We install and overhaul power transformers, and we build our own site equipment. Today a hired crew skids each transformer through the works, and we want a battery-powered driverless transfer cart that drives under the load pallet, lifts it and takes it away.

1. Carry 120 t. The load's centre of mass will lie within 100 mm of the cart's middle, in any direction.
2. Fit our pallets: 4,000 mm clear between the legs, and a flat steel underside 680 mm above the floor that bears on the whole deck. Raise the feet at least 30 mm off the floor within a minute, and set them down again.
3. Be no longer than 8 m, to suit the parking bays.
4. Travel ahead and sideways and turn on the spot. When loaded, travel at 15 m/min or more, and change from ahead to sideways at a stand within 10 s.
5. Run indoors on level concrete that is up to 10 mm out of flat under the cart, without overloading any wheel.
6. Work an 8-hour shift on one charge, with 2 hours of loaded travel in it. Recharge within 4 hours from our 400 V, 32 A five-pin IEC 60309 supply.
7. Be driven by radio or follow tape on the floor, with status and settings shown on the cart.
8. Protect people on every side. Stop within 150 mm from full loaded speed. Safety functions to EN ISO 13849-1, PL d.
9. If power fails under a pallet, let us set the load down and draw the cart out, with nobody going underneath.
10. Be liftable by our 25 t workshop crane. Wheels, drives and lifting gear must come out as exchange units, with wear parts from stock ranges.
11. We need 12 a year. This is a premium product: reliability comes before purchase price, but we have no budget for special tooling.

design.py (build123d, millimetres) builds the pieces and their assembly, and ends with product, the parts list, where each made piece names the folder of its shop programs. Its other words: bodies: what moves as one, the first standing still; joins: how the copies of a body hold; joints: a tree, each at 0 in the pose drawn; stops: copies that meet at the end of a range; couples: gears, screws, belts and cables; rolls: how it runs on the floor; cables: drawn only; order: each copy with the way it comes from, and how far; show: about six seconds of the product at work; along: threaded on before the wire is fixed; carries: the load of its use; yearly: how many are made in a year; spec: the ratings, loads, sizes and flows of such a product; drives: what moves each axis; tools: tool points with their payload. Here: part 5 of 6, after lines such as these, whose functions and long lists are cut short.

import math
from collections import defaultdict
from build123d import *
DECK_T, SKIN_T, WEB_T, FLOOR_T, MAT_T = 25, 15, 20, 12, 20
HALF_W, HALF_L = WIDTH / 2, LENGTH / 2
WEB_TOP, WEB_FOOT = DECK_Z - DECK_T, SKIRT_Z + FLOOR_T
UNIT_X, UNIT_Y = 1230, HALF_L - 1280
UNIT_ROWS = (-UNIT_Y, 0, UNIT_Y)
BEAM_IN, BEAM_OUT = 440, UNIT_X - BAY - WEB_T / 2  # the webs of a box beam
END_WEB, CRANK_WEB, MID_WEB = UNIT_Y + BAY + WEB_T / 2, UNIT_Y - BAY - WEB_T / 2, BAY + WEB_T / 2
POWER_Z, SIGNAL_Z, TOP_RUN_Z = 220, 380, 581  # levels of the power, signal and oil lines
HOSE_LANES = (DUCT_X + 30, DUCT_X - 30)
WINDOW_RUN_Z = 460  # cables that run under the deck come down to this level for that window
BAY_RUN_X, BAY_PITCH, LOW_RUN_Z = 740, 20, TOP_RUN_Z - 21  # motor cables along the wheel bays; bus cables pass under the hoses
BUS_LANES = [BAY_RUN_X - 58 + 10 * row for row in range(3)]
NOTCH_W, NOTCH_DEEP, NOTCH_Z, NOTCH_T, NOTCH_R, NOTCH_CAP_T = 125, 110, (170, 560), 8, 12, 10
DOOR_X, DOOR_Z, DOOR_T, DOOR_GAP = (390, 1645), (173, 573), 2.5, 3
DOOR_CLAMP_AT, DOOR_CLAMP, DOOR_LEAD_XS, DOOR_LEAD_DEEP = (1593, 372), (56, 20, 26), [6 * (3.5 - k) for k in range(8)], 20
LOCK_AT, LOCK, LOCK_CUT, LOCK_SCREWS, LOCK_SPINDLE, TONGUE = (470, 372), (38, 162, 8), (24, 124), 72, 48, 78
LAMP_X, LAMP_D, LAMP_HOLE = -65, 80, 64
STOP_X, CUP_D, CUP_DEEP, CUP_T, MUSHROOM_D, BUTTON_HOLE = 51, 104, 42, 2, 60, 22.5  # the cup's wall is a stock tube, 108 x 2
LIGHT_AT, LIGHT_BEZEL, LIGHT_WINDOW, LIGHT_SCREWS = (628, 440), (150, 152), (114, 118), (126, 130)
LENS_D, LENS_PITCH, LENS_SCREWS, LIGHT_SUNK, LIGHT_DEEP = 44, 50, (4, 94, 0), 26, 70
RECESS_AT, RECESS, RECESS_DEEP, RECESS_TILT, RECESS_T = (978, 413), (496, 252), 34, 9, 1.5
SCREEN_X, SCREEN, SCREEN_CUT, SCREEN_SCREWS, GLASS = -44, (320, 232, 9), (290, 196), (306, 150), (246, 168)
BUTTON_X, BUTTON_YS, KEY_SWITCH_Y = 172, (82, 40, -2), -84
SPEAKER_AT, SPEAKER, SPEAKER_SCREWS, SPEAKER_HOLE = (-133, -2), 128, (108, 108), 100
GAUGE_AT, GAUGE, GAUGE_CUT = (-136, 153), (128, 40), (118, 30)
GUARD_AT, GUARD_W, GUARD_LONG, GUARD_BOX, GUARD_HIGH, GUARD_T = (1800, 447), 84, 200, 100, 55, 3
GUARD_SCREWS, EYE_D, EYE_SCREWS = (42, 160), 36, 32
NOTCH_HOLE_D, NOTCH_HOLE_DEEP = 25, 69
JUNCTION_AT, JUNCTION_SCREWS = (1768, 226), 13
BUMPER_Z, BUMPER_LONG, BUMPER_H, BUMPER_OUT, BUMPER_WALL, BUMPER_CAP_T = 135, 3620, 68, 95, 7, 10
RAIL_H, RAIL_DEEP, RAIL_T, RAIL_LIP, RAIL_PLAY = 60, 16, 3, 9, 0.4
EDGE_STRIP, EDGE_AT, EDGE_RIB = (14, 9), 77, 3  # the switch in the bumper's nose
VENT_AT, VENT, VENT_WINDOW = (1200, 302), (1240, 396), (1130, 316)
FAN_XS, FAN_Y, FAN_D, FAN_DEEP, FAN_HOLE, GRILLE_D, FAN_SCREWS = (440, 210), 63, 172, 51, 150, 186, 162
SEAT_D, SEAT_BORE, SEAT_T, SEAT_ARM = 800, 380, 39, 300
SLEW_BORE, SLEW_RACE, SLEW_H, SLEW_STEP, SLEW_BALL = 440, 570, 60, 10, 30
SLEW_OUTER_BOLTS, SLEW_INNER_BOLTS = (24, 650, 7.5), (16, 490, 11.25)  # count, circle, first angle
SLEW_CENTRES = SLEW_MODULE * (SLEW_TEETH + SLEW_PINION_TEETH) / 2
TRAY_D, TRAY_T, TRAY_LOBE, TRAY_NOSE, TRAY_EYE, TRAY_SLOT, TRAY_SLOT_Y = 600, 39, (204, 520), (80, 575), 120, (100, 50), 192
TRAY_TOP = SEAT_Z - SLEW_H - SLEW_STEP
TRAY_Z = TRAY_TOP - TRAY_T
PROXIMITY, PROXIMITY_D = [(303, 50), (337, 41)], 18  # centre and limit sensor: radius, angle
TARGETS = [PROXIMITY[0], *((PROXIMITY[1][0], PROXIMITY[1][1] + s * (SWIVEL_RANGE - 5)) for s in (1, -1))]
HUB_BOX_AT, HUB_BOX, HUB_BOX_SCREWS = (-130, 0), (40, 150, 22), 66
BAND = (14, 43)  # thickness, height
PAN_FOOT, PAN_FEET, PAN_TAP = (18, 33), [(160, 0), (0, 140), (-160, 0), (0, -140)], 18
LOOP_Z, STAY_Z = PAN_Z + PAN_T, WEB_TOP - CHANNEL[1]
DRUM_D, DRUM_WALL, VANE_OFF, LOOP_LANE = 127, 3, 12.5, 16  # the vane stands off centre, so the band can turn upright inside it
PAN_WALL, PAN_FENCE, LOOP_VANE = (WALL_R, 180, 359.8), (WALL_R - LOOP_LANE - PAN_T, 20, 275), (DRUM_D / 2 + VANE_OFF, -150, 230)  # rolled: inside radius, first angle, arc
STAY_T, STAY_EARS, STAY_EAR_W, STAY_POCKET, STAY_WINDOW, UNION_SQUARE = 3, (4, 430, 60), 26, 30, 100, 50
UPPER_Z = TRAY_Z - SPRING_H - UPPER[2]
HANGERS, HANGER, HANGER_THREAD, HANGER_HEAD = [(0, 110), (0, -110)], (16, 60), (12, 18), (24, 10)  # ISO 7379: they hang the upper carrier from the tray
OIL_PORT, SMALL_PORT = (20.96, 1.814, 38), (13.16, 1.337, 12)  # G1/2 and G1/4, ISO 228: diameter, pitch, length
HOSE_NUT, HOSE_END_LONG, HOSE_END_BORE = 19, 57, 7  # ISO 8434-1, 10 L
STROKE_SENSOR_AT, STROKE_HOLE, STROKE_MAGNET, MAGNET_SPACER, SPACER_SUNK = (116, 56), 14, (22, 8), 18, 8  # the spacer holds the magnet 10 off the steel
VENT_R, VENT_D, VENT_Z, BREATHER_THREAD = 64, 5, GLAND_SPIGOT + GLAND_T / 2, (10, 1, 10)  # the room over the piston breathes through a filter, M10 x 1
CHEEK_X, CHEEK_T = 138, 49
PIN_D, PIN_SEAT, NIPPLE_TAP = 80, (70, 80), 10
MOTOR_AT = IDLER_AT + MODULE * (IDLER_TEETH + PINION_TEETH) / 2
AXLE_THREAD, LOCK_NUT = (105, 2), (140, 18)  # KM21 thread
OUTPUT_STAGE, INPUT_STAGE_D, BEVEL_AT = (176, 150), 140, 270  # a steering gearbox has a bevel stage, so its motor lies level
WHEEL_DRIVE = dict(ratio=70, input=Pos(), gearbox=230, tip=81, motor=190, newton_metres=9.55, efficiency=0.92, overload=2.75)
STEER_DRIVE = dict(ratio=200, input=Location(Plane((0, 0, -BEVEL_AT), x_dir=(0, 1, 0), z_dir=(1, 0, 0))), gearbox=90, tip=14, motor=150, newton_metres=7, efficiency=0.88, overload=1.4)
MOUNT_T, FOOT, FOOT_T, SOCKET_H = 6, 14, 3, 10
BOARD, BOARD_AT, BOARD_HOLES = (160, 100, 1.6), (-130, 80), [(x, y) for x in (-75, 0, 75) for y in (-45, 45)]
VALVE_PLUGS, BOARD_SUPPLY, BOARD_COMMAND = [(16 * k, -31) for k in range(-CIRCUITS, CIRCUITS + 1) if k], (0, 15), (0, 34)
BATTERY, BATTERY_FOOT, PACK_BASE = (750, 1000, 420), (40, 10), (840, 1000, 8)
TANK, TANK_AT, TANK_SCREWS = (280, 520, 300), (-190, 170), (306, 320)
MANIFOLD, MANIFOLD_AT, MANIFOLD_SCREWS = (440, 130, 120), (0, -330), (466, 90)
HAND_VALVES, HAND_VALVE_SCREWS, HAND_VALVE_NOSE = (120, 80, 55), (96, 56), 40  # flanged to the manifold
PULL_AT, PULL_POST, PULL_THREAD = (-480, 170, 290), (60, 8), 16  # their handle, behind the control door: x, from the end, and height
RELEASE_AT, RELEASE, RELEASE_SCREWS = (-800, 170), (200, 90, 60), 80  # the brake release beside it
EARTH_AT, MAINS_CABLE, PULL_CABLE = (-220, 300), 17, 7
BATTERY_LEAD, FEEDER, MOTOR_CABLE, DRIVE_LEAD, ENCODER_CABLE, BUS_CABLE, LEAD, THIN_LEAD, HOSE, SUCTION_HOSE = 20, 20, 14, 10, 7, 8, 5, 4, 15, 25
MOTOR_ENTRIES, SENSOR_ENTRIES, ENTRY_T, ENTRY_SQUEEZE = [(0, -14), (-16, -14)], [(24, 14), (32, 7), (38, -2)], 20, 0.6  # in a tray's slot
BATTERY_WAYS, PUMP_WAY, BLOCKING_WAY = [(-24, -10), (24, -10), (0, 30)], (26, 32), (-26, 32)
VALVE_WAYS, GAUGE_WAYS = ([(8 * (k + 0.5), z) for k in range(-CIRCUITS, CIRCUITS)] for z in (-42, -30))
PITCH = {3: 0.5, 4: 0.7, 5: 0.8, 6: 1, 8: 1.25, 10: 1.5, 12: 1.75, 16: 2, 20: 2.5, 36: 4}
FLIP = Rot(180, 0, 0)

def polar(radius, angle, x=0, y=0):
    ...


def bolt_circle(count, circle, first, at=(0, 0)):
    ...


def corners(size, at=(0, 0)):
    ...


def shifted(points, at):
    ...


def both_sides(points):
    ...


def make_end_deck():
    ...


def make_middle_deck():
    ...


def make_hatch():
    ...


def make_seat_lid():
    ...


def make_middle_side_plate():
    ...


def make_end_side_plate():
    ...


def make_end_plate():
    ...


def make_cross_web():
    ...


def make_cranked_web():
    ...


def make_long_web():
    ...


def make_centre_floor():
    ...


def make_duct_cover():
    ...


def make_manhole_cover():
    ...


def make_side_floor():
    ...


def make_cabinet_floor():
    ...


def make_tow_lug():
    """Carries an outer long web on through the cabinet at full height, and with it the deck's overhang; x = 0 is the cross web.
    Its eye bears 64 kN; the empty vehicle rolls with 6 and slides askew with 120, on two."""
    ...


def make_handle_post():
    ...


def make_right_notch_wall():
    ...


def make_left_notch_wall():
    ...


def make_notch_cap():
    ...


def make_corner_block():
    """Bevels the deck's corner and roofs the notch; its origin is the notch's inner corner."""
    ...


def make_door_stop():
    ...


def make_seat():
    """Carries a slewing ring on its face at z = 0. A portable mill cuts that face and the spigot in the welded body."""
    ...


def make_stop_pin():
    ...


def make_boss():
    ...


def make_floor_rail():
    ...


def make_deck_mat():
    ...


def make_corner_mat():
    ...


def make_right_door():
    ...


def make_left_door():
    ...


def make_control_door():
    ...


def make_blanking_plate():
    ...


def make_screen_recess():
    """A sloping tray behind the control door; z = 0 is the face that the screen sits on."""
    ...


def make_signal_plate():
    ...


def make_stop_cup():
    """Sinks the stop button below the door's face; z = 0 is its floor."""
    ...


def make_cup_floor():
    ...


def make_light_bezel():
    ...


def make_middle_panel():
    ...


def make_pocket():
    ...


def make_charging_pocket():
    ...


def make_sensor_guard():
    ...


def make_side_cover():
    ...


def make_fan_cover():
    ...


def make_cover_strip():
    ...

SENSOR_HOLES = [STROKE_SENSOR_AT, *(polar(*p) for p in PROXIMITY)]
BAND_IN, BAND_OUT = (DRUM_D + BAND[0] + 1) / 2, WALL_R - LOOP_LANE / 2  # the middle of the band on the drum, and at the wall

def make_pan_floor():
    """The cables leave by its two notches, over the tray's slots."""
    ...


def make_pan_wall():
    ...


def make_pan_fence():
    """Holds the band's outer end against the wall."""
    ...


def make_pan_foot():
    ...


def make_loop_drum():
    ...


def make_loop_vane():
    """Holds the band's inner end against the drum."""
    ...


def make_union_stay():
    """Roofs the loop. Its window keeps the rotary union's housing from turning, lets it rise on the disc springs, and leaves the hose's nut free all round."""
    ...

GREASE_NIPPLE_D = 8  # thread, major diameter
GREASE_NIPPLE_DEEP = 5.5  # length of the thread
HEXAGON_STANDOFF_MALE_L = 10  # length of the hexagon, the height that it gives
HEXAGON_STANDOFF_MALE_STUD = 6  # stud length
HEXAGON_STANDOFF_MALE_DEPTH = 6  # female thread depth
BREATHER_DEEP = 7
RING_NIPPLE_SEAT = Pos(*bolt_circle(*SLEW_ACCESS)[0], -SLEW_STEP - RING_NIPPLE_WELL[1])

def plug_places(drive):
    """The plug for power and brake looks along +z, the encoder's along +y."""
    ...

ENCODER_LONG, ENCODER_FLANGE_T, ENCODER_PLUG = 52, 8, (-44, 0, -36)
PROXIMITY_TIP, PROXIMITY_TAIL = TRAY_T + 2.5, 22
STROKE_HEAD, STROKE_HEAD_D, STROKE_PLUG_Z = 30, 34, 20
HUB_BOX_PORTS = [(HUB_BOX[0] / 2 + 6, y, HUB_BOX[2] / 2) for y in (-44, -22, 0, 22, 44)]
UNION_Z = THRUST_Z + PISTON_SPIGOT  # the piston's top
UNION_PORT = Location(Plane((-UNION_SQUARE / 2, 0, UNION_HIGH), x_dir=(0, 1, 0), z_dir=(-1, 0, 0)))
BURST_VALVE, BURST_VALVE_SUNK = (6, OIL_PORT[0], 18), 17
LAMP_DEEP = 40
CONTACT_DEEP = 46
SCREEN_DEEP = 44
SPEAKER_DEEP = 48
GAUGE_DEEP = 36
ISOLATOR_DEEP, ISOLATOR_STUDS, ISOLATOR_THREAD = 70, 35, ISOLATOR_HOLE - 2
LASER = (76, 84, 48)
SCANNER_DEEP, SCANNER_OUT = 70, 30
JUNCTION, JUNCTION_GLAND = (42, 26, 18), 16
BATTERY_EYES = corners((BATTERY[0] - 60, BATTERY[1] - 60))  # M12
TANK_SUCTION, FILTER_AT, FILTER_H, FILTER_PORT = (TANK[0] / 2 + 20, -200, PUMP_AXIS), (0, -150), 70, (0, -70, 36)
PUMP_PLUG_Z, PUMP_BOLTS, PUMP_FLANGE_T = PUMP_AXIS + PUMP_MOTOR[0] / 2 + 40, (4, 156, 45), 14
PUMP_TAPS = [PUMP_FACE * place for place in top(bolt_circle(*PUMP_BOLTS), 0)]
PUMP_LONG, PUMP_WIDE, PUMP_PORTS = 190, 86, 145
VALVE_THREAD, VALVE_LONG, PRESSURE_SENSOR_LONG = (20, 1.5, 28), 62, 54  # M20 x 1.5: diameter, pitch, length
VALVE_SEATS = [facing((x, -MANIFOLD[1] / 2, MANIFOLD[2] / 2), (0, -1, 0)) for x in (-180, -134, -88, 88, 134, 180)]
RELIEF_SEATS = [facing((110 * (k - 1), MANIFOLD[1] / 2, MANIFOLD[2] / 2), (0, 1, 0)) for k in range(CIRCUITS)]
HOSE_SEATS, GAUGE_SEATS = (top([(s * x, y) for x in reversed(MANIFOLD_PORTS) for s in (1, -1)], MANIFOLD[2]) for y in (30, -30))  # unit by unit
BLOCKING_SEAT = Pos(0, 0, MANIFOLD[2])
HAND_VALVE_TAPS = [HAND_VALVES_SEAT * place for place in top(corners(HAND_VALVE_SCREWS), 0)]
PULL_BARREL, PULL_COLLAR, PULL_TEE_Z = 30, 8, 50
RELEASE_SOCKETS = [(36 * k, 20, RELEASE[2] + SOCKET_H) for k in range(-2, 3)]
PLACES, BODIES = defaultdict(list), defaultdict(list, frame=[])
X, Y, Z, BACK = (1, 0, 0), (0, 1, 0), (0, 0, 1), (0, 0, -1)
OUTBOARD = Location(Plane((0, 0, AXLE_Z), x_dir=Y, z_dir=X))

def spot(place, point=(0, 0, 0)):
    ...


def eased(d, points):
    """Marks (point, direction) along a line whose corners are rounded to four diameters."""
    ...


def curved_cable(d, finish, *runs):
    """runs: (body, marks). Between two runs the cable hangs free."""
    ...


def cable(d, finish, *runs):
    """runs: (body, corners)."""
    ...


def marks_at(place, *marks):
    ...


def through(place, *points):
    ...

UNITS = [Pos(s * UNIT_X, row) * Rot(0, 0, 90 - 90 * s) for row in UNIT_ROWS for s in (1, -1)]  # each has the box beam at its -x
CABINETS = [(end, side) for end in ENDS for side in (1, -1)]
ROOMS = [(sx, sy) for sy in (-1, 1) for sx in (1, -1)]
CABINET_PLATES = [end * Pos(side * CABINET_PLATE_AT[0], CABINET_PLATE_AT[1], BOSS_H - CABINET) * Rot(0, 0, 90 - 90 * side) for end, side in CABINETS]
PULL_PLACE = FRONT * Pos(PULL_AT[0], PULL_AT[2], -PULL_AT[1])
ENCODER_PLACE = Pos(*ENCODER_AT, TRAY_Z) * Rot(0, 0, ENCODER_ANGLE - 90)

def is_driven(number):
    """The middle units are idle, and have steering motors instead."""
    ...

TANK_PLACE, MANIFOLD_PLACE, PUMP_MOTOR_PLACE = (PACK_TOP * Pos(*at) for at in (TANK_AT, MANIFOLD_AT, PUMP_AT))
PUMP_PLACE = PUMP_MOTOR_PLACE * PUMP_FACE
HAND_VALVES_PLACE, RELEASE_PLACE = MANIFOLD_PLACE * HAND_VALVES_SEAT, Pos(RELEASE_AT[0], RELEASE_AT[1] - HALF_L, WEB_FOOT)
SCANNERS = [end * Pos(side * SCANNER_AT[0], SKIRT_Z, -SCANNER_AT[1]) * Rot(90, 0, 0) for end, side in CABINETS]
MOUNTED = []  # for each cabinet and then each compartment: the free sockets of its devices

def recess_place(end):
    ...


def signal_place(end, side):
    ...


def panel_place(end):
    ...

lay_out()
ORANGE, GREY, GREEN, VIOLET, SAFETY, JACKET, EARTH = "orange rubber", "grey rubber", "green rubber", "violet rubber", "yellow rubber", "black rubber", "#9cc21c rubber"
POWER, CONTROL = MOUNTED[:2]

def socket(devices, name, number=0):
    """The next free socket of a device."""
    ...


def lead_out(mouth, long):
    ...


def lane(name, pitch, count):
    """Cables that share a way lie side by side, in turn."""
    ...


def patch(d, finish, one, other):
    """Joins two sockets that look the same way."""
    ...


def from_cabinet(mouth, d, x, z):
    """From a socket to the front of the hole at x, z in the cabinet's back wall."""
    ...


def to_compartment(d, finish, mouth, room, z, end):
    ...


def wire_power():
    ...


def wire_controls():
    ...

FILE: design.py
def pipe_power_pack():
    board = CABINET_PLATES[1] * Pos(*BOARD_AT, MOUNT_T + HEXAGON_STANDOFF_MALE_L + BOARD[2])
    patch(ENCODER_CABLE, SAFETY, socket(CONTROL, "Safety relay"), board * Pos(*BOARD_SUPPLY))
    patch(ENCODER_CABLE, GREY, socket(CONTROL, "Motion controller"), board * Pos(*BOARD_COMMAND))
    for plug, place, (x, z) in zip(VALVE_PLUGS, VALVE_SEATS, shifted(VALVE_WAYS, (0, SIGNAL_Z))):
        coil = lead_out(MANIFOLD_PLACE * place * Pos(0, 0, VALVE_LONG), 50)
        cable(LEAD, JACKET, ("frame", [*from_cabinet(board * Pos(*plug), LEAD, x, z), [x, coil[1][1] - 30, z], *coil[::-1]]))
    for place, (x, z) in zip(GAUGE_SEATS, shifted(GAUGE_WAYS, (0, SIGNAL_Z))):
        plug = spot(MANIFOLD_PLACE * place, (0, 0, PRESSURE_SENSOR_LONG))
        cable(THIN_LEAD, GREY, ("frame", [*from_cabinet(socket(CONTROL, "Motion controller"), THIN_LEAD, x, z), [x, plug[1] - 120, z], [*plug[:2], z], plug]))
    x, z, coil = BLOCKING_WAY[0], SIGNAL_Z + BLOCKING_WAY[1], spot(MANIFOLD_PLACE * BLOCKING_SEAT, (0, 0, VALVE_LONG))
    cable(LEAD, SAFETY, ("frame", [*from_cabinet(socket(CONTROL, "Safety relay"), LEAD, x, z), [x, coil[1] - 120, z], [*coil[:2], SIGNAL_Z], coil]))
    barrel, entry = Vector(spot(PULL_PLACE, (0, 0, PULL_POST[1] - PULL_BARREL))), Vector(0, -END_WEB - WEB_T, POWER_Z)
    valves = spot(HAND_VALVES_PLACE, (0, 0, HAND_VALVES[2] + HAND_VALVE_NOSE))
    curved_cable(PULL_CABLE, JACKET, ("frame", [(barrel, Y), ((barrel + entry) / 2, (1, 0.1, -0.15)), (entry, Y), (valves, Y)]))  # Bowden cable
    x, z, box = PUMP_WAY[0], SIGNAL_Z + PUMP_WAY[1], lead_out(PUMP_MOTOR_PLACE * Pos(0, 0, PUMP_PLUG_Z), 110)
    cable(FEEDER, ORANGE, ("frame", [*from_cabinet(socket(POWER, "Pump inverter"), FEEDER, x, z), [x, -UNIT_Y - 150, z], *box[::-1]]))
    suction, pressure = through(PUMP_PLACE, *[(s * PUMP_WIDE / 2, 0, PUMP_PORTS) for s in (-1, 1)])
    cable(SUCTION_HOSE, JACKET, ("frame", [spot(TANK_PLACE, TANK_SUCTION), suction]))
    supply, drain = (through(MANIFOLD_PLACE, *[(s * (MANIFOLD[0] / 2 + out), 0, MANIFOLD[2] / 2) for out in (0, 105)]) for s in (1, -1))
    cable(HOSE, JACKET, ("frame", [pressure, [supply[1][0], *pressure[1:]], *supply[::-1]]))
    port = spot(TANK_PLACE * Pos(*FILTER_AT, TANK[2]), FILTER_PORT)
    cable(HOSE, JACKET, ("frame", [*drain, [*drain[1][:2], port[2]], [port[0], drain[1][1], port[2]], port]))
    for k, unit in enumerate(UNITS):
        row, side = k // 2, 1 - 2 * (k % 2)
        start = spot(MANIFOLD_PLACE * HOSE_SEATS[k], (0, 0, HOSE_END_LONG))
        y, x = 50 * row - UNIT_Y, side * HOSE_LANES[row - 1]
        port = [spot(unit, (-SEAT_BORE / 2, 0, TOP_RUN_Z)), *lead_out(unit * Pos(0, 0, UNION_Z) * UNION_PORT * Pos(0, 0, HOSE_END_LONG), 30)[::-1]]
        along = [[x, y, TOP_RUN_Z], [x, UNIT_ROWS[row], TOP_RUN_Z]] if row else []
        cable(HOSE, JACKET, ("frame", [start, [*start[:2], TOP_RUN_Z], [start[0], y, TOP_RUN_Z], *along, *port]))  # DN8, 350 bar


# A cable's place in the band: up from the middle of the lowest, and outward. The motor and encoder cable of the tray's slot at +y, those of the slot at -y, and the bus.
BAND_PLACES, BUS_PLACE = {1: [(0, 0), (10.5, 3.5)], -1: [(21, 0), (10.5, -3.5)]}, (32, 0)
# Angles along the band: it turns upright and sinks inside the vane, lies free as a spiral, crosses to the wall, and settles once the first pair has left.
BAND_TWIST, BAND_RAMP, BAND_SPIRAL, BAND_CROSSING, BAND_SETTLE = (-90, 25), (-80, 70), (70, 660), (660, 740), (830, 920)
UNDER_PAN_X, UNDER_PAN_Z, EXIT_Z = 19.5, TRAY_TOP + HUB_BOX[2] / 2, TRAY_TOP - 8  # the way between a foot and a rod's head; where the cables stand upright


def band_point(angle, place):
    share = lambda span: min(max((angle - span[0]) / (span[1] - span[0]), 0), 1)
    smooth = lambda span: (1 - math.cos(math.pi * share(span))) / 2
    fence, (up, out), tilt = PAN_FENCE[0] - LOOP_LANE / 2, place, math.pi / 2 * smooth(BAND_TWIST)
    r = BAND_IN * (fence / BAND_IN) ** share(BAND_SPIRAL) + (BAND_OUT - fence) * smooth(BAND_CROSSING)
    z = STAY_Z + STAY_T - (STAY_Z + STAY_T - LOOP_Z) * smooth(BAND_RAMP) + BAND[0] * (0.5 - smooth(BAND_SETTLE))
    return Vector(*polar(r + up * math.cos(tilt) + out * math.sin(tilt), angle), z + up * math.sin(tilt) - out * math.cos(tilt))


def along_band(place, first, last, step):
    count = math.ceil((last - first) / step)
    angles = [first + (last - first) * k / count for k in range(count + 1)]
    return [(band_point(a, place), band_point(a + 1, place) - band_point(a - 1, place)) for a in angles]


def through_swivel(unit, d, points, place, s, exit_x, exit_z):
    """The marks on the frame and those on the swivel of a cable that comes along the wheel bay by these points, and drops out of the pan at exit_x on the side s."""
    # The spiral is free from the vane to the fence, and winds and unwinds; it is listed with the swivel
    (x, y, z), flat = spot(unit.inverse(), points[-1]), band_point(BAND_TWIST[0], place)
    bay = [(x, 300, z), (x, 140, LOW_RUN_Z), (x, 10, LOW_RUN_Z)] if y > 0 else [(x, flat.Y - 90, z)]  # from that side it passes under the hose
    fixed = marks_at(unit, ((10 - SEAT_D / 2, flat.Y, flat.Z), X), *along_band(place, BAND_TWIST[0], BAND_SPIRAL[0], 16))
    over_slot = 900 - 90 * s
    start = exit_x + s * (band_point(over_slot, place).Z - exit_z)
    spiral = along_band(place, BAND_SPIRAL[0], over_slot - s * math.degrees(math.asin(start / BAND_OUT)), 30)[1:]
    return eased(d, points + through(unit, *bay)) + fixed, marks_at(unit, *spiral)


def wire_motor(number, drive, devices, which, s):
    """Power and encoder cable of one motor. They pass the swivel in its band, and hang in a bight for the lift. s: the side of the tray's slot."""
    unit, swivel = UNITS[number - 1], f"swivel {number}"
    at = lambda *points: through(unit, *[(x, s * y, z) for x, y, z in points])
    for k, (d, finish) in enumerate(((MOTOR_CABLE, ORANGE), (ENCODER_CABLE, GREEN))):
        mouth, run = socket(devices, "Servo drive", which), math.copysign(BAY_RUN_X + lane(("bay", number), BAY_PITCH, 4), unit.position.X)
        up = lead_out(mouth, TOP_RUN_Z - spot(mouth)[2])
        (slot_x, slot_y), = shifted([MOTOR_ENTRIES[k]], (0, TRAY_SLOT_Y))
        fixed, loop = through_swivel(unit, d, [*up, [run, up[1][1], TOP_RUN_Z]], BAND_PLACES[s][k], s, slot_x, EXIT_Z)
        level, half, (x, y, z) = UPPER_Z - 10 - 25 * k, unit * Rot(0, 0, 90 - 90 * s), plug_places(drive)[k]
        down = at((slot_x, slot_y, EXIT_Z), (slot_x, slot_y, level))
        if is_driven(number):
            motor, body = half * OUTBOARD * Pos(MOTOR_AT, 0, CHEEK_X), f"rocker {number}"
            tail = [(x + 22, y + 50, z + 200), (x + 22, y + 50, z + 60), (x, y + 50, z)] if k else [(x, y + 24, z + 170), (x, y, z + 60)]
            bight = at(*[(112 * s, MOTOR_AT + ahead + 40 * k, level - drop) for ahead, drop in ((-85, 2), (-50, 6))])
            curved_cable(d, finish, ("frame", fixed), (swivel, loop + eased(d, down + bight)), (body, eased(d, through(motor, *tail, (x, y, z)))))
        else:
            motor, high = half * Pos(0, SLEW_CENTRES, TRAY_Z) * drive["input"], level - TRAY_Z + BEVEL_AT
            tail = [(x, high, z)] if k else [(x - 110, high, z + 60), (x, high, z + 60), (x, y, z + 60)]
            curved_cable(d, finish, ("frame", fixed), (swivel, loop + eased(d, down + at((0, 280 - 10 * k, level)) + through(motor, *tail, (x, y, z)))))


def wire_tray(number):
    unit, swivel = UNITS[number - 1], f"swivel {number}"
    plugs = [[(HUB_BOX_AT[0] + x + out, y, TRAY_TOP + z) for out in (56, 0)] for x, y, z in HUB_BOX_PORTS]
    x = math.copysign(BUS_LANES[(number - 1) // 2], unit.position.X)
    upright = (UNDER_PAN_X, -BAND_OUT, UNDER_PAN_Z + 3 * BUS_CABLE + 1)
    way_in = [*from_cabinet(socket(CONTROL, "Motion controller"), BUS_CABLE, x, WINDOW_RUN_Z), [x, -END_WEB - 120, LOW_RUN_Z]]
    fixed, loop = through_swivel(unit, BUS_CABLE, way_in, BUS_PLACE, -1, *upright[::2])
    below = through(unit, upright, (UNDER_PAN_X, -BAND_OUT, UNDER_PAN_Z), (UNDER_PAN_X, *plugs[0][1][1:]), plugs[0][1])
    curved_cable(BUS_CABLE, VIOLET, ("frame", fixed), (swivel, loop + eased(BUS_CABLE, below)))
    head = (STROKE_SENSOR_AT[0] - STROKE_HEAD_D / 2, STROKE_SENSOR_AT[1], TRAY_TOP + STROKE_PLUG_Z)
    cable(LEAD, GREY, (swivel, through(unit, head, (50, *head[1:]), (50, -28, UNDER_PAN_Z), *plugs[1])))
    low = TRAY_Z - PROXIMITY_TAIL - 22
    tails = [through(ENCODER_PLACE, ENCODER_PLUG, (ENCODER_PLUG[0] - 30, *ENCODER_PLUG[1:])), *([(*p, TRAY_Z - PROXIMITY_TAIL), (*p, low)] for p in SENSOR_HOLES[1:])]
    for k, (tail, slot) in enumerate(zip(tails, shifted(SENSOR_ENTRIES, (0, TRAY_SLOT_Y)))):
        z = UNDER_PAN_Z + 2 - LEAD * k
        above = [(*slot, z), (UNDER_PAN_X, PAN_FEET[1][1], z), (UNDER_PAN_X, 56 + 8 * k, z), *plugs[2 + k]]
        cable(LEAD, GREY, (swivel, through(unit, *tail, (slot[0] + 30, TRAY_SLOT_Y + 46 - 8 * k, tail[1][2]), (*slot, tail[1][2]), *above)))


def wire_compartment(room):
    (sx, sy), devices = ROOMS[room], MOUNTED[len(CABINETS) + room]
    drives, number = range(len(devices["Servo drive"])), 3 + 2 * sy + (sx < 0)
    to_compartment(FEEDER, ORANGE, socket(POWER, "Bus bar block"), room, POWER_Z, socket(devices, "Bus bar block"))
    for k in drives:
        patch(DRIVE_LEAD, ORANGE, socket(devices, "Bus bar block"), socket(devices, "Servo drive", k))
    for k, s in enumerate((1, -1)):
        wire_motor(number, WHEEL_DRIVE, devices, k, s)
    wire_motor(3 + (sx < 0), STEER_DRIVE, devices, 2, sx * sy)
    to_compartment(BUS_CABLE, GREY, socket(CONTROL, "Terminal strip"), room, SIGNAL_Z, socket(devices, "Bus bar block"))
    for source, finish in (("Motion controller", VIOLET), ("Safety relay", SAFETY)):
        to_compartment(BUS_CABLE, finish, socket(CONTROL, source), room, SIGNAL_Z, socket(devices, "Servo drive", 0))
        for k in drives[1:]:
            patch(BUS_CABLE, finish, socket(devices, "Servo drive", k - 1), socket(devices, "Servo drive", k))
    to_compartment(BUS_CABLE, JACKET, RELEASE_PLACE * Pos(*RELEASE_SOCKETS[room]), room, SIGNAL_Z, socket(devices, "Brake relay"))
    for k in drives:
        patch(LEAD, JACKET, socket(devices, "Brake relay"), socket(devices, "Servo drive", k))
    z = VENT_AT[1] + FAN_Y
    for k, x in enumerate(FAN_XS):
        outlet = socket(devices, "Bus bar block")
        hub, up = [sx * (HALF_W - FAN_DEEP), sy * (VENT_AT[0] + x), z], lead_out(outlet, z - spot(outlet)[2])
        cable(THIN_LEAD, JACKET, ("frame", [*up, [hub[0] - sx * (80 - 20 * k), *hub[1:]], hub]))

def wire_door(number):
    (end, side), devices, door = CABINETS[number - 1], MOUNTED[number - 1], f"door {number}"
    at = lambda *points: through(end, *[(side * x, y, z) for x, y, z in points])
    signal = signal_place(end, side)
    backs = [signal * Pos(STOP_X, 0, -CUP_DEEP - CUP_T - CONTACT_DEEP), signal * Pos(LAMP_X, 0, DOOR_T - LAMP_DEEP), end * Pos(side * (LIGHT_AT[0] + LENS_PITCH / 2), LIGHT_AT[1], -DOOR_T - LIGHT_DEEP)]
    if devices is CONTROL:
        backs += [recess_place(end) * Pos(BUTTON_X, y, -RECESS_T - CONTACT_DEEP) for y in (*BUTTON_YS, KEY_SWITCH_Y)] + [recess_place(end) * Pos(SCREEN_X, 0, -SCREEN_DEEP)]
    # From the door's clamp to their plugs these leads hang free, with enough slack for the door's swing; the bight is listed with the frame
    for k, back in enumerate(backs):
        level, start = -130 - 7 * k, (end.inverse() * back).position
        x, z = DOOR_CLAMP_AT[0] + DOOR_LEAD_XS[k], DOOR_CLAMP_AT[1]
        moving = [*lead_out(back * FLIP, start.Z - level), *at((x, DOOR_Z[1] - 40, level), (x, z + 50, -DOOR_LEAD_DEEP), (x, z - 30, -DOOR_LEAD_DEEP))]
        plug = lead_out(socket(devices, "Motion controller" if k == 7 else "Safety IO block"), 60 + 7 * k)
        cable(LEAD, GREY, (door, moving), ("frame", [*at((x, DOOR_Z[0] + 30, -90), (x - 60, DOOR_Z[0] + 30, -330)), *plug[::-1]]))
    (x, z), deep, inside = GUARD_AT, -NOTCH_HOLE_DEEP, HALF_W - NOTCH_W - 50
    box, face = JUNCTION_AT[1] + JUNCTION[1] / 2, JUNCTION[2] / 2 - NOTCH_DEEP
    laser = at((x - LASER[0] / 2, z + 4, deep), (inside, z + 4, deep))
    edge = at((JUNCTION_AT[0], box, face), (JUNCTION_AT[0], box + 25, face), (inside + 72, box + 80, face + 10), (inside + 72, z - 4, deep), (inside - 10, z - 4, deep))
    scanner = lead_out(SCANNERS[number - 1] * Pos(0, 0, -SCANNER_DEEP) * FLIP, 100)
    for points in (laser, edge, scanner):
        cable(LEAD, JACKET, ("frame", points + lead_out(socket(devices, "Safety IO block"), 130)[::-1]))
    out, ledge = EDGE_AT + EDGE_STRIP[1] / 2, NOTCH_Z[0] + 7
    cable(THIN_LEAD, JACKET, ("frame", at((BUMPER_LONG / 2, BUMPER_Z, out), (HALF_W - 12, BUMPER_Z, out), (HALF_W - 12, ledge, RAIL_DEEP), (JUNCTION_AT[0], ledge, face), (JUNCTION_AT[0], box - JUNCTION[1] - JUNCTION_GLAND, face))))
    if side > 0:
        for k, (place, depth) in enumerate(((SPEAKER_AT, SPEAKER_DEEP), (GAUGE_AT, GAUGE_DEEP))):
            back = lead_out(panel_place(end) * Pos(*place, -depth) * FLIP, 60)
            across = at((0, WEB_TOP - 30 - 7 * k, -120), *[(x, WINDOW_RUN_Z - 7 * k, -330) for x in (BEAM_IN, BAY_RUN_X)], (UNIT_X, WEB_TOP - 30 - 7 * k, -330))
            cable(LEAD, GREY, ("frame", [*back, *across, *lead_out(socket(devices, "Safety IO block"), 150)[::-1]]))


def lay_cables():
    wire_power()
    wire_controls()
    pipe_power_pack()
    for room in range(len(ROOMS)):
        wire_compartment(room)
    for number in range(1, len(UNITS) + 1):
        wire_tray(number)
    for number in range(1, len(CABINETS) + 1):
        wire_door(number)


lay_cables()

# ================================================================ the pieces
S355, S235, DC01 = "structural steel S355", "mild steel S235", "steel DC01"
C45, CRMO, CASE_STEEL, BRONZE, NBR, EPDM = "steel C45", "alloy steel 42CrMo4", "case-hardening steel 16MnCr5", "phosphor bronze", "rubber NBR", "rubber EPDM"
YELLOW, DARK, RUBBER, BLACK, STEEL, ZINC, BLACKENED = "#e2a812 paint", "#2c2e30 paint", "black rubber", "black plastic", "bright steel", "zinc steel", "blackened steel"
SLEWING_RING = "sealed four-point ball slewing bearing 440 x 732 x 70, induction-hardened outer teeth module 6, static 1500 kN"
TAPER_BEARING = "taper roller bearing 32022 X, 110 x 170 x 38, static 390 kN"
LOAD_WHEEL = "polyurethane load wheel 400 x 300, 95 Shore A, keyed bore 220, 13400 kg at 1 km/h"
WHEEL_GEARMOTOR = "planetary gearbox 70:1, frame 180, splined, 1100 N m, 1980 peak, with servo motor 96 V 3 kW 3000 rpm, 12 N m spring brake 24 V with hand release, and absolute encoder"
STEERING_GEARMOTOR = ("right-angle planetary gearbox 200:1, frame 180, splined, 1200 N m, 2160 peak, on taper rollers for 48 kN radial, "
                      "with servo motor 96 V 2.2 kW 3000 rpm, 8 N m spring brake 24 V with hand release, and absolute encoder")
THRUST_BEARING = "spherical plain thrust bearing GE40-AW, 40 x 105 x 32, static 1600 kN"
STROKE_RING = "ring magnet 22 x 13.5 x 8 on a non-magnetic spacer"
ANGLE_ENCODER = "multi-turn absolute rotary encoder 58 with bearing block, 24 V, CANopen"
ROTARY_UNION = "hydraulic rotary union, stem G1/2, port G1/4, 250 bar"
LOWERING_PULL = "Bowden pull cable 0.9 m with T-handle, 30 stroke, panel barrel M16x1.5"
DOOR_HINGE, DOOR_LOCK = "cast cabinet butt hinge 75 x 75 x 4", "quarter-turn cabinet handle lock with cam"
STATUS_LAMP, HEADLIGHT = "three-colour LED status lamp 80, 24 V 3 W", "flush LED headlight, four lenses, 24 V 20 W"
STOP_BUTTON = "emergency stop button 22 mm, 60 mm head, twist release, 2 NC"
PUSH_BUTTON, KEY_SWITCH = "push button 22 mm, 1 NO, 24 V", "mode selector switch 22 mm, three positions, 24 V"
TOUCHSCREEN, BATTERY_GAUGE = "12 inch touchscreen panel, 24 V 12 W, Ethernet", "battery gauge, panel type with clamp frame, 24 V, CAN"
ISOLATOR, CHARGING_SOCKET = "battery isolator switch with key, 96 V 600 A", "flange inlet IEC 60309, 400 V 32 A, 3P+N+E 6h, with pilot contact"
ANTENNA = "puck antenna 2.4 GHz, M16 stud"
OIL_TANK = "hydraulic tank 40 L with breather and return filter, filled"


def made(folder, material, finish):
    return {"folder": folder, "material": material, "finish": finish}


def bought(name, finish, grams, material=None, *threads):
    return {"bought": name, "finish": finish, "grams": grams, **({"material": material} if material else {}), **({"threads": list(threads)} if threads else {})}


def female(d, points, start, end, pitch=None):
    return [{"male": False, "d": d, "pitch": pitch or PITCH[d], "from": [x, y, start], "to": [x, y, end]} for x, y in points]


def ports(places, d, pitch, depth):
    return [{"male": False, "d": d, "pitch": pitch, "from": spot(place), "to": spot(place, (0, 0, -depth))} for place in places]


def male(d, start, end, pitch):
    return [{"male": True, "d": d, "pitch": pitch, "from": [0, 0, start], "to": [0, 0, end]}]


PIECES = {
    "Middle deck": made("middle_deck", S355, YELLOW),
    "End deck": made("end_deck", S355, YELLOW),
    "Hatch": made("hatch", S355, YELLOW),
    "Seat lid": made("seat_lid", S355, YELLOW),
    "Middle side plate": made("middle_side_plate", S355, YELLOW),
    "End side plate": made("end_side_plate", S355, YELLOW),
    "End plate": made("end_plate", S355, YELLOW),
    "Cross web": made("cross_web", S355, YELLOW),
    "Cranked web": made("cranked_web", S355, YELLOW),
    "Long web": made("long_web", S355, YELLOW),
    "Centre floor": made("centre_floor", S355, YELLOW),
    "Duct cover": made("duct_cover", DC01, YELLOW),
    "Side floor": made("side_floor", S355, YELLOW),
    "Cabinet floor": made("cabinet_floor", S355, YELLOW),
    "Right notch wall": made("right_notch_wall", S235, YELLOW),
    "Left notch wall": made("left_notch_wall", S235, YELLOW),
    "Notch cap": made("notch_cap", S235, YELLOW),
    "Corner block": made("corner_block", S235, YELLOW),
    "Door stop": made("door_stop", S235, YELLOW),
    "Seat": made("seat", S355, YELLOW),
    "Manhole cover": made("manhole_cover", DC01, YELLOW),
    "Tow lug": made("tow_lug", S355, YELLOW),
    "Handle post": made("handle_post", S235, YELLOW),
    "Union stay": made("union_stay", S235, ZINC),
    "Loop drum": made("loop_drum", S235, ZINC),
    "Loop vane": made("loop_vane", DC01, ZINC),
    "Pan floor": made("pan_floor", DC01, ZINC),
    "Pan wall": made("pan_wall", DC01, ZINC),
    "Pan fence": made("pan_fence", DC01, ZINC),
    "Pan foot": made("pan_foot", S235, ZINC),
    "Stop pin": made("stop_pin", S355, YELLOW),
    "Boss": made("boss", S235, YELLOW),
    "Floor rail": made("floor_rail", S235, YELLOW),
    "Deck mat": made("deck_mat", NBR, RUBBER),
    "Corner mat": made("corner_mat", NBR, RUBBER),
    "Right door": made("right_door", DC01, YELLOW),
    "Left door": made("left_door", DC01, YELLOW),
    "Control door": made("control_door", DC01, YELLOW),
    "Blanking plate": made("blanking_plate", DC01, YELLOW),
    "Screen recess": made("screen_recess", DC01, YELLOW),
    "Signal plate": made("signal_plate", DC01, YELLOW),
    "Stop cup": made("stop_cup", S235, YELLOW),
    "Cup floor": made("cup_floor", DC01, YELLOW),
    "Light bezel": made("light_bezel", DC01, YELLOW),
    "Middle panel": made("middle_panel", DC01, YELLOW),
    "Pocket": made("pocket", DC01, YELLOW),
    "Charging pocket": made("charging_pocket", DC01, YELLOW),
    "Sensor guard": made("sensor_guard", DC01, YELLOW),
    "Side cover": made("side_cover", DC01, YELLOW),
    "Fan cover": made("fan_cover", DC01, YELLOW),
    "Cover strip": made("cover_strip", DC01, YELLOW),
    "Vent panel": made("vent_panel", DC01, YELLOW),
    "Arch guard": made("arch_guard", NBR, RUBBER),
    "Bumper rail": made("bumper_rail", "aluminium 6063-T6", "black paint"),
    "Bumper": made("bumper", EPDM, RUBBER),
    "Bumper cap": made("bumper_cap", EPDM, RUBBER),
    "Power plate": made("power_plate", S235, ZINC),
    "Control plate": made("control_plate", S235, ZINC),
    "Charger plate": made("charger_plate", S235, ZINC),
    "Drive plate": made("drive_plate", S235, ZINC),
    "Power pack base": made("power_pack_base", S235, DARK),
    "Valve board": made("valve_board", "FR4", "green"),
    "Tray": made("tray", S355, DARK),
    "Guide rod": made("guide_rod", CRMO, "chrome"),
    "Upper carrier": made("upper_carrier", S355, DARK),
    "Lower carrier": made("lower_carrier", S355, DARK),
    "Guide bush": bought("wrapped composite bush 70 x 75 x 50", "tin-plated steel", 213, "mild steel strip with sintered bronze and PTFE lining"),
    "Barrel": made("barrel", S355, DARK),
    "Piston": made("piston", CRMO, "chrome"),
    "Gland": made("gland", "ductile iron", BLACKENED),
    "Rocker pin": made("rocker_pin", CRMO, STEEL),
    "Rocker bush": bought("flanged bronze bush 80 x 95 x 60, flange 105 x 7.5", "bronze", 1180, BRONZE),
    "Rocker beam": made("rocker_beam", S355, DARK),
    "Cheek": made("cheek", S355, DARK),
    "Gear case": made("gear_case", S355, DARK),
    "Pinion cap": made("pinion_cap", C45, BLACKENED),
    "Axle": made("axle", CRMO, STEEL),
    "Hub": made("hub", C45, BLACKENED),
    "Hub cap": made("hub_cap", C45, BLACKENED),
    "Wheel gear": made("wheel_gear", CASE_STEEL, STEEL),
    "Idler": made("idler", CASE_STEEL, STEEL),
    "Drive pinion": made("drive_pinion", CASE_STEEL, STEEL),
    "Steering pinion": made("steering_pinion", CASE_STEEL, STEEL),
    "Encoder pinion": made("encoder_pinion", "acetal (POM)", "white plastic"),
    "Idler pin": made("idler_pin", CASE_STEEL, STEEL),
    "Slewing outer ring": bought(SLEWING_RING, STEEL, 66000, "alloy steel 42CrMo4", *female(20, bolt_circle(*SLEW_OUTER_BOLTS), 0, -36), *female(10, [polar(*p) for p in TARGETS], -SLEW_H, 12 - SLEW_H)),
    "Slewing inner ring": bought(SLEWING_RING, STEEL, 47000, "alloy steel 42CrMo4", *ports([RING_NIPPLE_SEAT], GREASE_NIPPLE_D, 1, NIPPLE_TAP)),
    "Bearing cup": bought(TAPER_BEARING, "ground steel", 1000, "bearing steel 100Cr6"),
    "Bearing cone": bought(TAPER_BEARING, "ground steel", 2050, "bearing steel 100Cr6"),
    "Needle bearing": bought("needle roller bearing NK 70/25, 70 x 85 x 25, static 90 kN", "ground steel", 260, "bearing steel 100Cr6"),
    "Thrust shaft washer": bought(THRUST_BEARING, "ground steel", 750, "bearing steel 100Cr6"),
    "Thrust housing washer": bought(THRUST_BEARING, "ground steel", 780, "bearing steel 100Cr6"),
    "Lock nut": bought("self-locking shaft nut M105x2", BLACKENED, 850, "steel", *female(AXLE_THREAD[0], [(0, 0)], 0, LOCK_NUT[1], AXLE_THREAD[1])),
    "Hub seal": bought("rotary shaft seal 130 x 180 x 15, type A, nbr", RUBBER, 240, "rubber"),
    "Case seal": bought("rotary shaft seal 240 x 270 x 15, type A, nbr", RUBBER, 270, "rubber"),
    "Piston seal": bought("hydraulic piston seal 125 x 140 x 12, polyurethane u-cup, 400 bar", "blue plastic", 38, "TPU"),
    "Wiper": bought("rod wiper 110 x 120 x 7, polyurethane, press-in", "blue plastic", 25, "TPU"),
    "Rod wiper": bought("rod wiper 70 x 80 x 7, polyurethane, press-in", "blue plastic", 16, "TPU"),
    "Spring stack": bought("stack of two disc springs 125 x 71 x 8, 104 kN, 21.8 free", "phosphated, dark grey", 1000, "spring steel 51CrV4"),
    "Circlip": bought("shaft circlip DIN 471 40 x 1.75, groove 37.5 x 1.85", "blackened spring steel", 6, "spring steel") | {"flexible": True},
    "Support ring": bought("support washer DIN 988 S 40 x 50 x 2.5", STEEL, 14, "spring steel"),
    "Shoulder screw": bought("shoulder screw 16 x 60, M12, ISO 7379, 12.9", BLACKENED, 140, "steel", *male(HANGER_THREAD[0], 0, -HANGER_THREAD[1], PITCH[HANGER_THREAD[0]])),
    "Idler bush": bought("wrapped composite bush 40 x 44 x 40", "tin-plated steel", 79, "mild steel strip with sintered bronze and PTFE lining"),
    "Wheel key": bought("parallel key DIN6885 A 50 x 28 x 100, steel C45", STEEL, 980, "steel C45"),
    "Guide band": bought("guide band 15 x 1.5, polyester fabric composite, 100 MPa, cut to length", "brown plastic", 12, "polyester") | {"flexible": True},
    "Gland band": bought("guide band 25 x 1.5, polyester fabric composite, 100 MPa, cut to length", "brown plastic", 16, "polyester") | {"flexible": True},
    "Breather": bought("breather filter M10x1, sintered bronze, 10 um", "bronze", 12, "brass", *male(BREATHER_THREAD[0], 0, -BREATHER_DEEP, BREATHER_THREAD[1])),
    "Burst valve": bought("hose-burst valve cartridge G1/2, 350 bar, shuts at 25 L/min", STEEL, 30, "steel", *male(OIL_PORT[0], 0, BURST_VALVE[2], OIL_PORT[1])),
    "Grease nipple": bought("grease nipple M8x1, DIN 71412 A, straight", ZINC, 4.4, "zinc steel", *male(GREASE_NIPPLE_D, -GREASE_NIPPLE_DEEP, 0, 1)),
    "Earth lug": bought("crimp ring terminal M8, yellow, 4-6 mm2", "tin", 2.19, "copper, tinned"),
    "Earth lug sleeve": bought("crimp ring terminal M8, yellow, 4-6 mm2", "yellow plastic", 0.19, "pvc"),
    "Door clamp": bought("self-adhesive cable clamp for eight 5 mm leads", BLACK, 22, "pa6"),
    "Door seal": bought("self-adhesive hollow door seal 10 x 15, EPDM, cut to length", RUBBER, 260, "rubber"),
    "Grease plug": bought("screw plug DIN 908 M16x1.5", ZINC, 24, "steel", *male(16, 0, -12, 1.5)),
    "Wheel centre": bought(LOAD_WHEEL, DARK, 124000, "ductile iron"),
    "Wheel tread": bought(LOAD_WHEEL, "#5a4a32 plastic", 10600, "polyurethane 95 shore a"),
    "Wheel gearbox case": bought(WHEEL_GEARMOTOR, "#35587a paint", 20000, "steel"),
    "Wheel gearbox output": bought(WHEEL_GEARMOTOR, STEEL, 13000, "steel"),
    "Wheel motor stator": bought(WHEEL_GEARMOTOR, "black paint", 8200, "steel"),
    "Wheel motor rotor": bought(WHEEL_GEARMOTOR, STEEL, 3100, "steel"),
    "Wheel motor brake": bought(WHEEL_GEARMOTOR, "dark grey paint", 2400, "steel"),
    "Wheel motor encoder": bought(WHEEL_GEARMOTOR, "red plastic", 300, "aluminium"),
    "Steering gearbox case": bought(STEERING_GEARMOTOR, "#35587a paint", 32000, "steel"),
    "Steering gearbox output": bought(STEERING_GEARMOTOR, STEEL, 14000, "steel"),
    "Steering motor stator": bought(STEERING_GEARMOTOR, "black paint", 6400, "steel"),
    "Steering motor rotor": bought(STEERING_GEARMOTOR, STEEL, 2300, "steel"),
    "Steering motor brake": bought(STEERING_GEARMOTOR, "dark grey paint", 2400, "steel"),
    "Steering motor encoder": bought(STEERING_GEARMOTOR, "red plastic", 300, "aluminium"),
    "Angle encoder": bought(ANGLE_ENCODER, "aluminium", 480, "aluminium"),
    "Angle encoder shaft": bought(ANGLE_ENCODER, STEEL, 140, "stainless steel"),
    "Proximity sensor": bought("inductive proximity sensor M18x1, 24 V, PNP, 5 mm", "nickel", 60, "brass", *male(PROXIMITY_D, PROXIMITY_TIP, 0, 1)),
    "Stroke sensor": bought("magnetostrictive position sensor, rod type with compact head and side cable, 275 measuring length, M18x1.5, 24 V, CANopen", "stainless steel", 550, "stainless steel", *male(PROXIMITY_D, 0, -25, 1.5)),
    "Stroke magnet": bought(STROKE_RING, BLACK, 9, "ferrite"),
    "Magnet spacer": bought(STROKE_RING, "aluminium", 11, "aluminium"),
    "Sensor hub": bought("M12 sensor hub, 24 V, CANopen, IP67", BLACK, 180, "pa6"),
    "Union stem": bought(ROTARY_UNION, STEEL, 780, "steel", *male(OIL_PORT[0], 0, -14, OIL_PORT[1])),
    "Union housing": bought(ROTARY_UNION, ZINC, 900, "steel", *ports([UNION_PORT], *SMALL_PORT)),
    "Hose end": bought("DN8 hose end with swivel nut M16x1.5 on a straight adapter G1/4, ISO 8434-1 10 L, 315 bar", ZINC, 95, "steel", *male(SMALL_PORT[0], 0, -SMALL_PORT[2], SMALL_PORT[1])),
    "Band clamp": bought("strain relief saddle for a flat cable 43 x 14", BLACK, 14, "pa6"),
    "Hinge fixed leaf": bought(DOOR_HINGE, "stainless steel", 120, "stainless steel"),
    "Hinge moving leaf": bought(DOOR_HINGE, "stainless steel", 105, "stainless steel"),
    "Lock housing": bought(DOOR_LOCK, "chrome", 290, "zinc", *female(4, [(0, LOCK_SCREWS), (0, -LOCK_SCREWS)], 0, 7)),
    "Lock handle": bought(DOOR_LOCK, "chrome", 130, "zinc"),
    "Lock tongue": bought(DOOR_LOCK, ZINC, 60, "steel"),
    "Door key": bought(DOOR_LOCK, "nickel", 22, "brass"),
    "Black lock housing": bought(DOOR_LOCK + ", black", "black paint", 290, "zinc", *female(4, [(0, LOCK_SCREWS), (0, -LOCK_SCREWS)], 0, 7)),
    "Black lock handle": bought(DOOR_LOCK + ", black", "black paint", 130, "zinc"),
    "Black lock tongue": bought(DOOR_LOCK + ", black", ZINC, 60, "steel"),
    "Status lamp": bought(STATUS_LAMP, "#b8b4ac plastic", 110, "PC", *male(LAMP_HOLE - 1, 0, -20, 1.5)),
    "Status lamp nut": bought(STATUS_LAMP, BLACK, 15, "pa6", *female(LAMP_HOLE - 1, [(0, 0)], 0, 8, 1.5)),
    "Stop button": bought(STOP_BUTTON, "#a8242a plastic", 30, "pa6", *male(22, 0, -13, 1.5)),
    "Stop button contacts": bought(STOP_BUTTON, "grey plastic", 32, "pa6", *female(22, [(0, 0)], 0, -13, 1.5)),
    "Push button": bought(PUSH_BUTTON, "chrome", 30, "pa6", *male(22, 0, -13, 1.5)),
    "Push button contacts": bought(PUSH_BUTTON, "grey plastic", 32, "pa6", *female(22, [(0, 0)], 0, -13, 1.5)),
    "Key switch": bought(KEY_SWITCH, "#303030 plastic", 30, "pa6", *male(22, 0, -13, 1.5)),
    "Key switch contacts": bought(KEY_SWITCH, "grey plastic", 32, "pa6", *female(22, [(0, 0)], 0, -13, 1.5)),
    "Headlight": bought(HEADLIGHT, "black paint", 900, "aluminium", *female(6, corners(LIGHT_SCREWS), 0, -10), *female(4, bolt_circle(*LENS_SCREWS), -LIGHT_SUNK, -LIGHT_SUNK - 10)),
    "Headlight lens": bought(HEADLIGHT, "chrome", 18, "PC"),
    "Touchscreen": bought(TOUCHSCREEN, BLACK, 1900, "ABS", *female(4, corners(SCREEN_SCREWS), 0, 8)),
    "Touchscreen front": bought(TOUCHSCREEN, "#d8d8d4 plastic", 30, "PC"),
    "Touchscreen glass": bought(TOUCHSCREEN, "#585c5c plastic", 100, "glass"),
    "Speaker": bought("voice alarm loudspeaker, panel type, 24 V 15 W", "#9a9a98 paint", 420, "ABS"),
    "Battery gauge": bought(BATTERY_GAUGE, BLACK, 80, "ABS"),
    "Gauge clamp": bought(BATTERY_GAUGE, BLACK, 12, "ABS"),
    "Isolator": bought(ISOLATOR, BLACK, 700, "PA6-GF30", *male(ISOLATOR_THREAD, 22, 0, 1.5)),
    "Isolator nut": bought(ISOLATOR, BLACK, 12, "PA6-GF30", *female(ISOLATOR_THREAD, [(0, 0)], 0, 7, 1.5)),
    "Isolator key": bought(ISOLATOR, "#e8502c plastic", 25, "PA6-GF30"),
    "Charging socket": bought(CHARGING_SOCKET, "red plastic", 260, "pa6"),
    "Corner laser": bought("safety laser range sensor, 24 V 4 W, two OSSD outputs", BLACK, 380, "aluminium", *female(4, both_sides([(EYE_SCREWS, 0)]), 0, -10)),
    "Floor scanner": bought("safety laser scanner, 275 degrees, 4 m field, switched fields, 24 V 5 W, two OSSD outputs, with flange", BLACK, 1100, "aluminium"),
    "Edge junction": bought("junction box with gland for a safety edge", "dark grey plastic", 30, "pa6"),
    "Edge strip": bought("safety edge switch strip, 24 V, four wires", "red plastic", 400, "TPE"),
    "Fan": bought("axial fan 172 x 51, 24 V 24 W, 400 m3/h", BLACK, 820, "aluminium", *female(4, [(0, FAN_SCREWS / 2), (0, -FAN_SCREWS / 2)], 0, -FAN_DEEP)),
    "Fan grille": bought("finger guard for a 172 fan", "#8c8c8c paint", 140, "steel"),
    "Tape sensor": bought("optical tape and floor code reader, reads at 120 +-60 mm, 24 V, CANopen", BLACK, 300, "aluminium"),
    "Antenna": bought(ANTENNA, BLACK, 110, "ABS", *male(16, 0, -22, 1.5)),
    "Antenna nut": bought(ANTENNA, "nickel", 8, "brass", *female(16, [(0, 0)], 0, 5, 1.5)),
    "Safety IO block": bought("safety input and output block, 24 V 8 A, CANopen Safety, 12 ports", "yellow plastic", 550),
    "Main fuse": bought("battery fuse 315 A 150 V DC in its holder", "white plastic", 600),
    "Control fuse": bought("two-pole DC fuse holder, 16 A 150 V", "white plastic", 150),
    "Mains breaker": bought("four-pole circuit breaker 20 A with 30 mA residual-current trip, 400 V", "white plastic", 450),
    "Main contactor": bought("main contactor 96 V 600 A, two poles, 24 V coil, mirror contact", BLACK, 1900),
    "Precharge unit": bought("precharge relay and resistor, 96 V, 47 ohm 100 W", "aluminium", 350),
    "Bus bar block": bought("distribution block, 96 V 600 A and 24 V 10 A, with branch fuses", "grey plastic", 1400),
    "Pump inverter": bought("motor inverter 96 V 7.5 kW, 250 A peak, safe torque off", "aluminium", 3600),
    "DC converter": bought("DC converter 96 V to 24 V 50 A", "aluminium", 1700),
    "Motion controller": bought("AGV motion controller, 24 V 25 W, 4 x CAN, Ethernet", "#35587a paint", 1300),
    "Safety controller": bought("safety controller, 24 V, PL d", "yellow plastic", 600),
    "Safety relay": bought("safety contactor pair, 24 V coils, two force-guided 25 A contacts in series, feedback loop, fused outputs, PL e", "yellow plastic", 900),
    "Radio receiver": bought("radio remote control receiver with safe stop, 24 V", "orange plastic", 400),
    "Terminal strip": bought("fused terminal strip 24 V 50 A, 10 ways", "grey plastic", 500),
    "Charger": bought("battery charger 400 V AC to 96 V DC, 10 kW", "aluminium", 17000),
    "Servo drive": bought("servo drive 96 V, 40 A, 100 A peak, CANopen Safety, safe torque off, safely limited speed, safe brake output", "black paint", 1600),
    "Brake relay": bought("relay module, three force-guided two-pole changeover relays 6 A, 24 V coils", "grey plastic", 300),
    "Brake release": bought("switch box 24 V 16 A with fused battery inlet, key switch with signal contact, and socket for a hold-to-run pendant", "grey plastic", 900, "aluminium",
                            *female(8, both_sides([(RELEASE_SCREWS, 0)]), 0, 22)),
    "Web entry": bought("split cable entry grommet with strain relief, 140 x 45, EPDM", RUBBER, 130, "rubber"),
    "Hose entry": bought("split entry grommet for two hoses, 140 x 45, EPDM", RUBBER, 135, "rubber"),
    "Window liner": bought("self-adhesive edge lining strip 25 x 3, 1030 long, EPDM", RUBBER, 92, "rubber"),
    "Duct bush": bought("flanged cable bush for a 120 hole, EPDM", RUBBER, 48, "rubber"),
    "Bulkhead entry": bought("split sealing grommet for a 120 hole, seventeen cables, NBR", RUBBER, 340, "rubber"),
    "Pull entry": bought("split sealing grommet for a 120 hole, one cable, NBR", RUBBER, 380, "rubber"),
    "Tray entry": bought("split cable entry grommet with strain relief, oval 100 x 50, EPDM", RUBBER, 100, "rubber"),
    "Battery": bought("lithium iron phosphate battery pack 96 V 600 Ah, 600 A peak, IP67, with its own fuse, BMS protection, thermistors, switched charge port and touch-proof keyed sockets", "#2f4f6f paint", 520000, "steel",
                      *female(12, BATTERY_EYES, BATTERY[2], BATTERY[2] - 22)),
    "Oil tank": bought(OIL_TANK, "aluminium", 44000, "aluminium"),
    "Return filter": bought(OIL_TANK, "black paint", 1200, "aluminium"),
    "Pump motor": bought("pump motor 96 V 7.5 kW 3000 rpm, foot and flange", "#35587a paint", 42000, "steel", *ports(PUMP_TAPS, 8, PITCH[8], 20)),
    "Gear pump": bought("gear pump 6.3 cm3, 19 L/min, 250 bar, with bell housing and coupling", "aluminium", 5200, "aluminium"),
    "Manifold": bought("hydraulic manifold, three circuits with two linked G1/4 outlets each, with check valves, lowering throttles and the pump's relief valve 200 bar", ZINC, 48000, "steel",
                       *ports([*VALVE_SEATS, *RELIEF_SEATS, BLOCKING_SEAT], *VALVE_THREAD), *ports(HOSE_SEATS + GAUGE_SEATS, *SMALL_PORT), *ports(HAND_VALVE_TAPS, 8, PITCH[8], 20)),
    "Hand valves": bought("flanged block of three ganged hand seat valves, spring shut, cable worked, each with a pressure-compensated flow regulator 2 L/min, 350 bar", ZINC, 4200, "steel"),
    "Relief valve": bought("cartridge relief valve M20x1.5, seat type, 30 L/min, sealed at 210 bar", ZINC, 190, "steel", *male(VALVE_THREAD[0], 0, -VALVE_THREAD[2], VALVE_THREAD[1])),
    "Pull handle": bought(LOWERING_PULL, "red plastic", 115, "steel", *male(PULL_THREAD, 0, -PULL_BARREL, 1.5)),
    "Pull nut": bought(LOWERING_PULL, ZINC, 18, "steel", *female(PULL_THREAD, [(0, 0)], 0, 8, 1.5)),
    "Seat valve": bought("cartridge seat valve M20x1.5, normally shut, 250 bar, coil 24 V 14 W", BLACK, 380, "steel", *male(VALVE_THREAD[0], 0, -VALVE_THREAD[2], VALVE_THREAD[1])),
    "Pressure sensor": bought("pressure sensor G1/4, 250 bar, 24 V, 4 to 20 mA", "stainless steel", 90, "stainless steel", *male(SMALL_PORT[0], 0, -SMALL_PORT[2], SMALL_PORT[1])),
    "Standoff": bought("male-female hexagon standoff M3 x 10 + 6, 5.5 across flats, brass", "brass", 2.23, "brass", *male(3, -0.75, -HEXAGON_STANDOFF_MALE_STUD, PITCH[3]), *female(3, [(0, 0)], HEXAGON_STANDOFF_MALE_L, HEXAGON_STANDOFF_MALE_L - HEXAGON_STANDOFF_MALE_DEPTH)),
    "Locking nut M4": {"bought": "ISO10511 M4"},
    "Locking nut M6": {"bought": "ISO7040 M6"},
    "Screw M3x6": {"bought": "ISO4762 M3x6"},
    "Screw M4x8": {"bought": "ISO4762 M4x8"},
    "Screw M5x16": {"bought": "ISO4762 M5x16"},
    "Screw M5x25": {"bought": "ISO4762 M5x25"},
    "Screw M5x30": {"bought": "ISO4762 M5x30"},
    "Screw M6x10": {"bought": "ISO4762 M6x10"},
    "Screw M6x40": {"bought": "ISO4762 M6x40"},
    "Screw M8x16": {"bought": "ISO4762 M8x16"},
    "Screw M8x20": {"bought": "ISO4762 M8x20"},
    "Screw M8x30": {"bought": "ISO4762 M8x30"},
    "Screw M8x70": {"bought": "ISO4762 M8x70"},
    "Screw M10x30": {"bought": "ISO4762 M10x30"},
    "Screw M10x45": {"bought": "ISO4762 M10x45"},
    "Screw M10x80": {"bought": "ISO4762 M10x80"},
    "Screw M12x25": {"bought": "ISO4762 M12x25"},
    "Screw M12x40": {"bought": "ISO4762 M12x40"},
    "Screw M16x60": {"bought": "ISO4762 M16x60"},
    "Screw M20x60": {"bought": "ISO4762 M20x60"},
    "Screw M20x70": {"bought": "ISO4762 M20x70"},
    "Button screw M4x8": {"bought": "ISO7380 M4x8", "finish": ZINC},
    "Button screw M4x12": {"bought": "ISO7380 M4x12", "finish": ZINC},
    "Button screw M4x16": {"bought": "ISO7380 M4x16", "finish": ZINC},
    "Button screw M5x12": {"bought": "ISO7380 M5x12", "finish": ZINC},
    "Button screw M6x12": {"bought": "ISO7380 M6x12", "finish": ZINC},
    "Button screw M6x16": {"bought": "ISO7380 M6x16", "finish": ZINC},
    "Button screw M8x16": {"bought": "ISO7380 M8x16", "finish": ZINC},
    "Button screw M10x10": {"bought": "ISO7380 M10x10", "finish": ZINC},
    "Countersunk screw M6x12": {"bought": "ISO10642 M6x12", "finish": ZINC},
    "Countersunk screw M6x16": {"bought": "ISO10642 M6x16", "finish": ZINC},
    "Bolt M8x12": {"bought": "ISO4017 M8x12"},
    "Set screw M6x16": {"bought": "ISO4026 M6x16"},
    "Set screw M8x10": {"bought": "ISO4026 M8x10"},
    "Dowel 10x30": {"bought": "ISO2338 10x30"},
    "Dowel 20x40": {"bought": "ISO2338 20x40"},
}


def copies(name, piece):
    return [place * piece for place in PLACES[name]]


if __name__ == "__main__":
    assembly = Compound(children=[
        *copies("Middle deck", make_middle_deck()),  # Middle deck
        *copies("End deck", make_end_deck()),  # End deck
        *copies("Hatch", make_hatch()),  # Hatch
        *copies("Seat lid", make_seat_lid()),  # Seat lid
        *copies("Middle side plate", make_middle_side_plate()),  # Middle side plate
        *copies("End side plate", make_end_side_plate()),  # End side plate
        *copies("End plate", make_end_plate()),  # End plate
        *copies("Cross web", make_cross_web()),  # Cross web
        *copies("Cranked web", make_cranked_web()),  # Cranked web
        *copies("Long web", make_long_web()),  # Long web
        *copies("Centre floor", make_centre_floor()),  # Centre floor
        *copies("Duct cover", make_duct_cover()),  # Duct cover
        *copies("Side floor", make_side_floor()),  # Side floor
        *copies("Cabinet floor", make_cabinet_floor()),  # Cabinet floor
        *copies("Right notch wall", make_right_notch_wall()),  # Right notch wall
        *copies("Left notch wall", make_left_notch_wall()),  # Left notch wall
        *copies("Notch cap", make_notch_cap()),  # Notch cap
        *copies("Corner block", make_corner_block()),  # Corner block
        *copies("Door stop", make_door_stop()),  # Door stop
        *copies("Seat", make_seat()),  # Seat
        *copies("Manhole cover", make_manhole_cover()),  # Manhole cover
        *copies("Tow lug", make_tow_lug()),  # Tow lug
        *copies("Handle post", make_handle_post()),  # Handle post
        *copies("Union stay", make_union_stay()),  # Union stay
        *copies("Loop drum", make_loop_drum()),  # Loop drum
        *copies("Loop vane", make_loop_vane()),  # Loop vane
        *copies("Pan floor", make_pan_floor()),  # Pan floor
        *copies("Pan wall", make_pan_wall()),  # Pan wall
        *copies("Pan fence", make_pan_fence()),  # Pan fence
        *copies("Pan foot", make_pan_foot()),  # Pan foot
        *copies("Stop pin", make_stop_pin()),  # Stop pin
        *copies("Boss", make_boss()),  # Boss
        *copies("Floor rail", make_floor_rail()),  # Floor rail
        *copies("Deck mat", make_deck_mat()),  # Deck mat
        *copies("Corner mat", make_corner_mat()),  # Corner mat
        *copies("Right door", make_right_door()),  # Right door
        *copies("Left door", make_left_door()),  # Left door
        *copies("Control door", make_control_door()),  # Control door
        *copies("Blanking plate", make_blanking_plate()),  # Blanking plate
        *copies("Screen recess", make_screen_recess()),  # Screen recess
        *copies("Signal plate", make_signal_plate()),  # Signal plate
        *copies("Stop cup", make_stop_cup()),  # Stop cup
        *copies("Cup floor", make_cup_floor()),  # Cup floor
        *copies("Light bezel", make_light_bezel()),  # Light bezel
        *copies("Middle panel", make_middle_panel()),  # Middle panel
        *copies("Pocket", make_pocket()),  # Pocket
        *copies("Charging pocket", make_charging_pocket()),  # Charging pocket
        *copies("Sensor guard", make_sensor_guard()),  # Sensor guard
        *copies("Side cover", make_side_cover()),  # Side cover
        *copies("Fan cover", make_fan_cover()),  # Fan cover
        *copies("Cover strip", make_cover_strip()),  # Cover strip
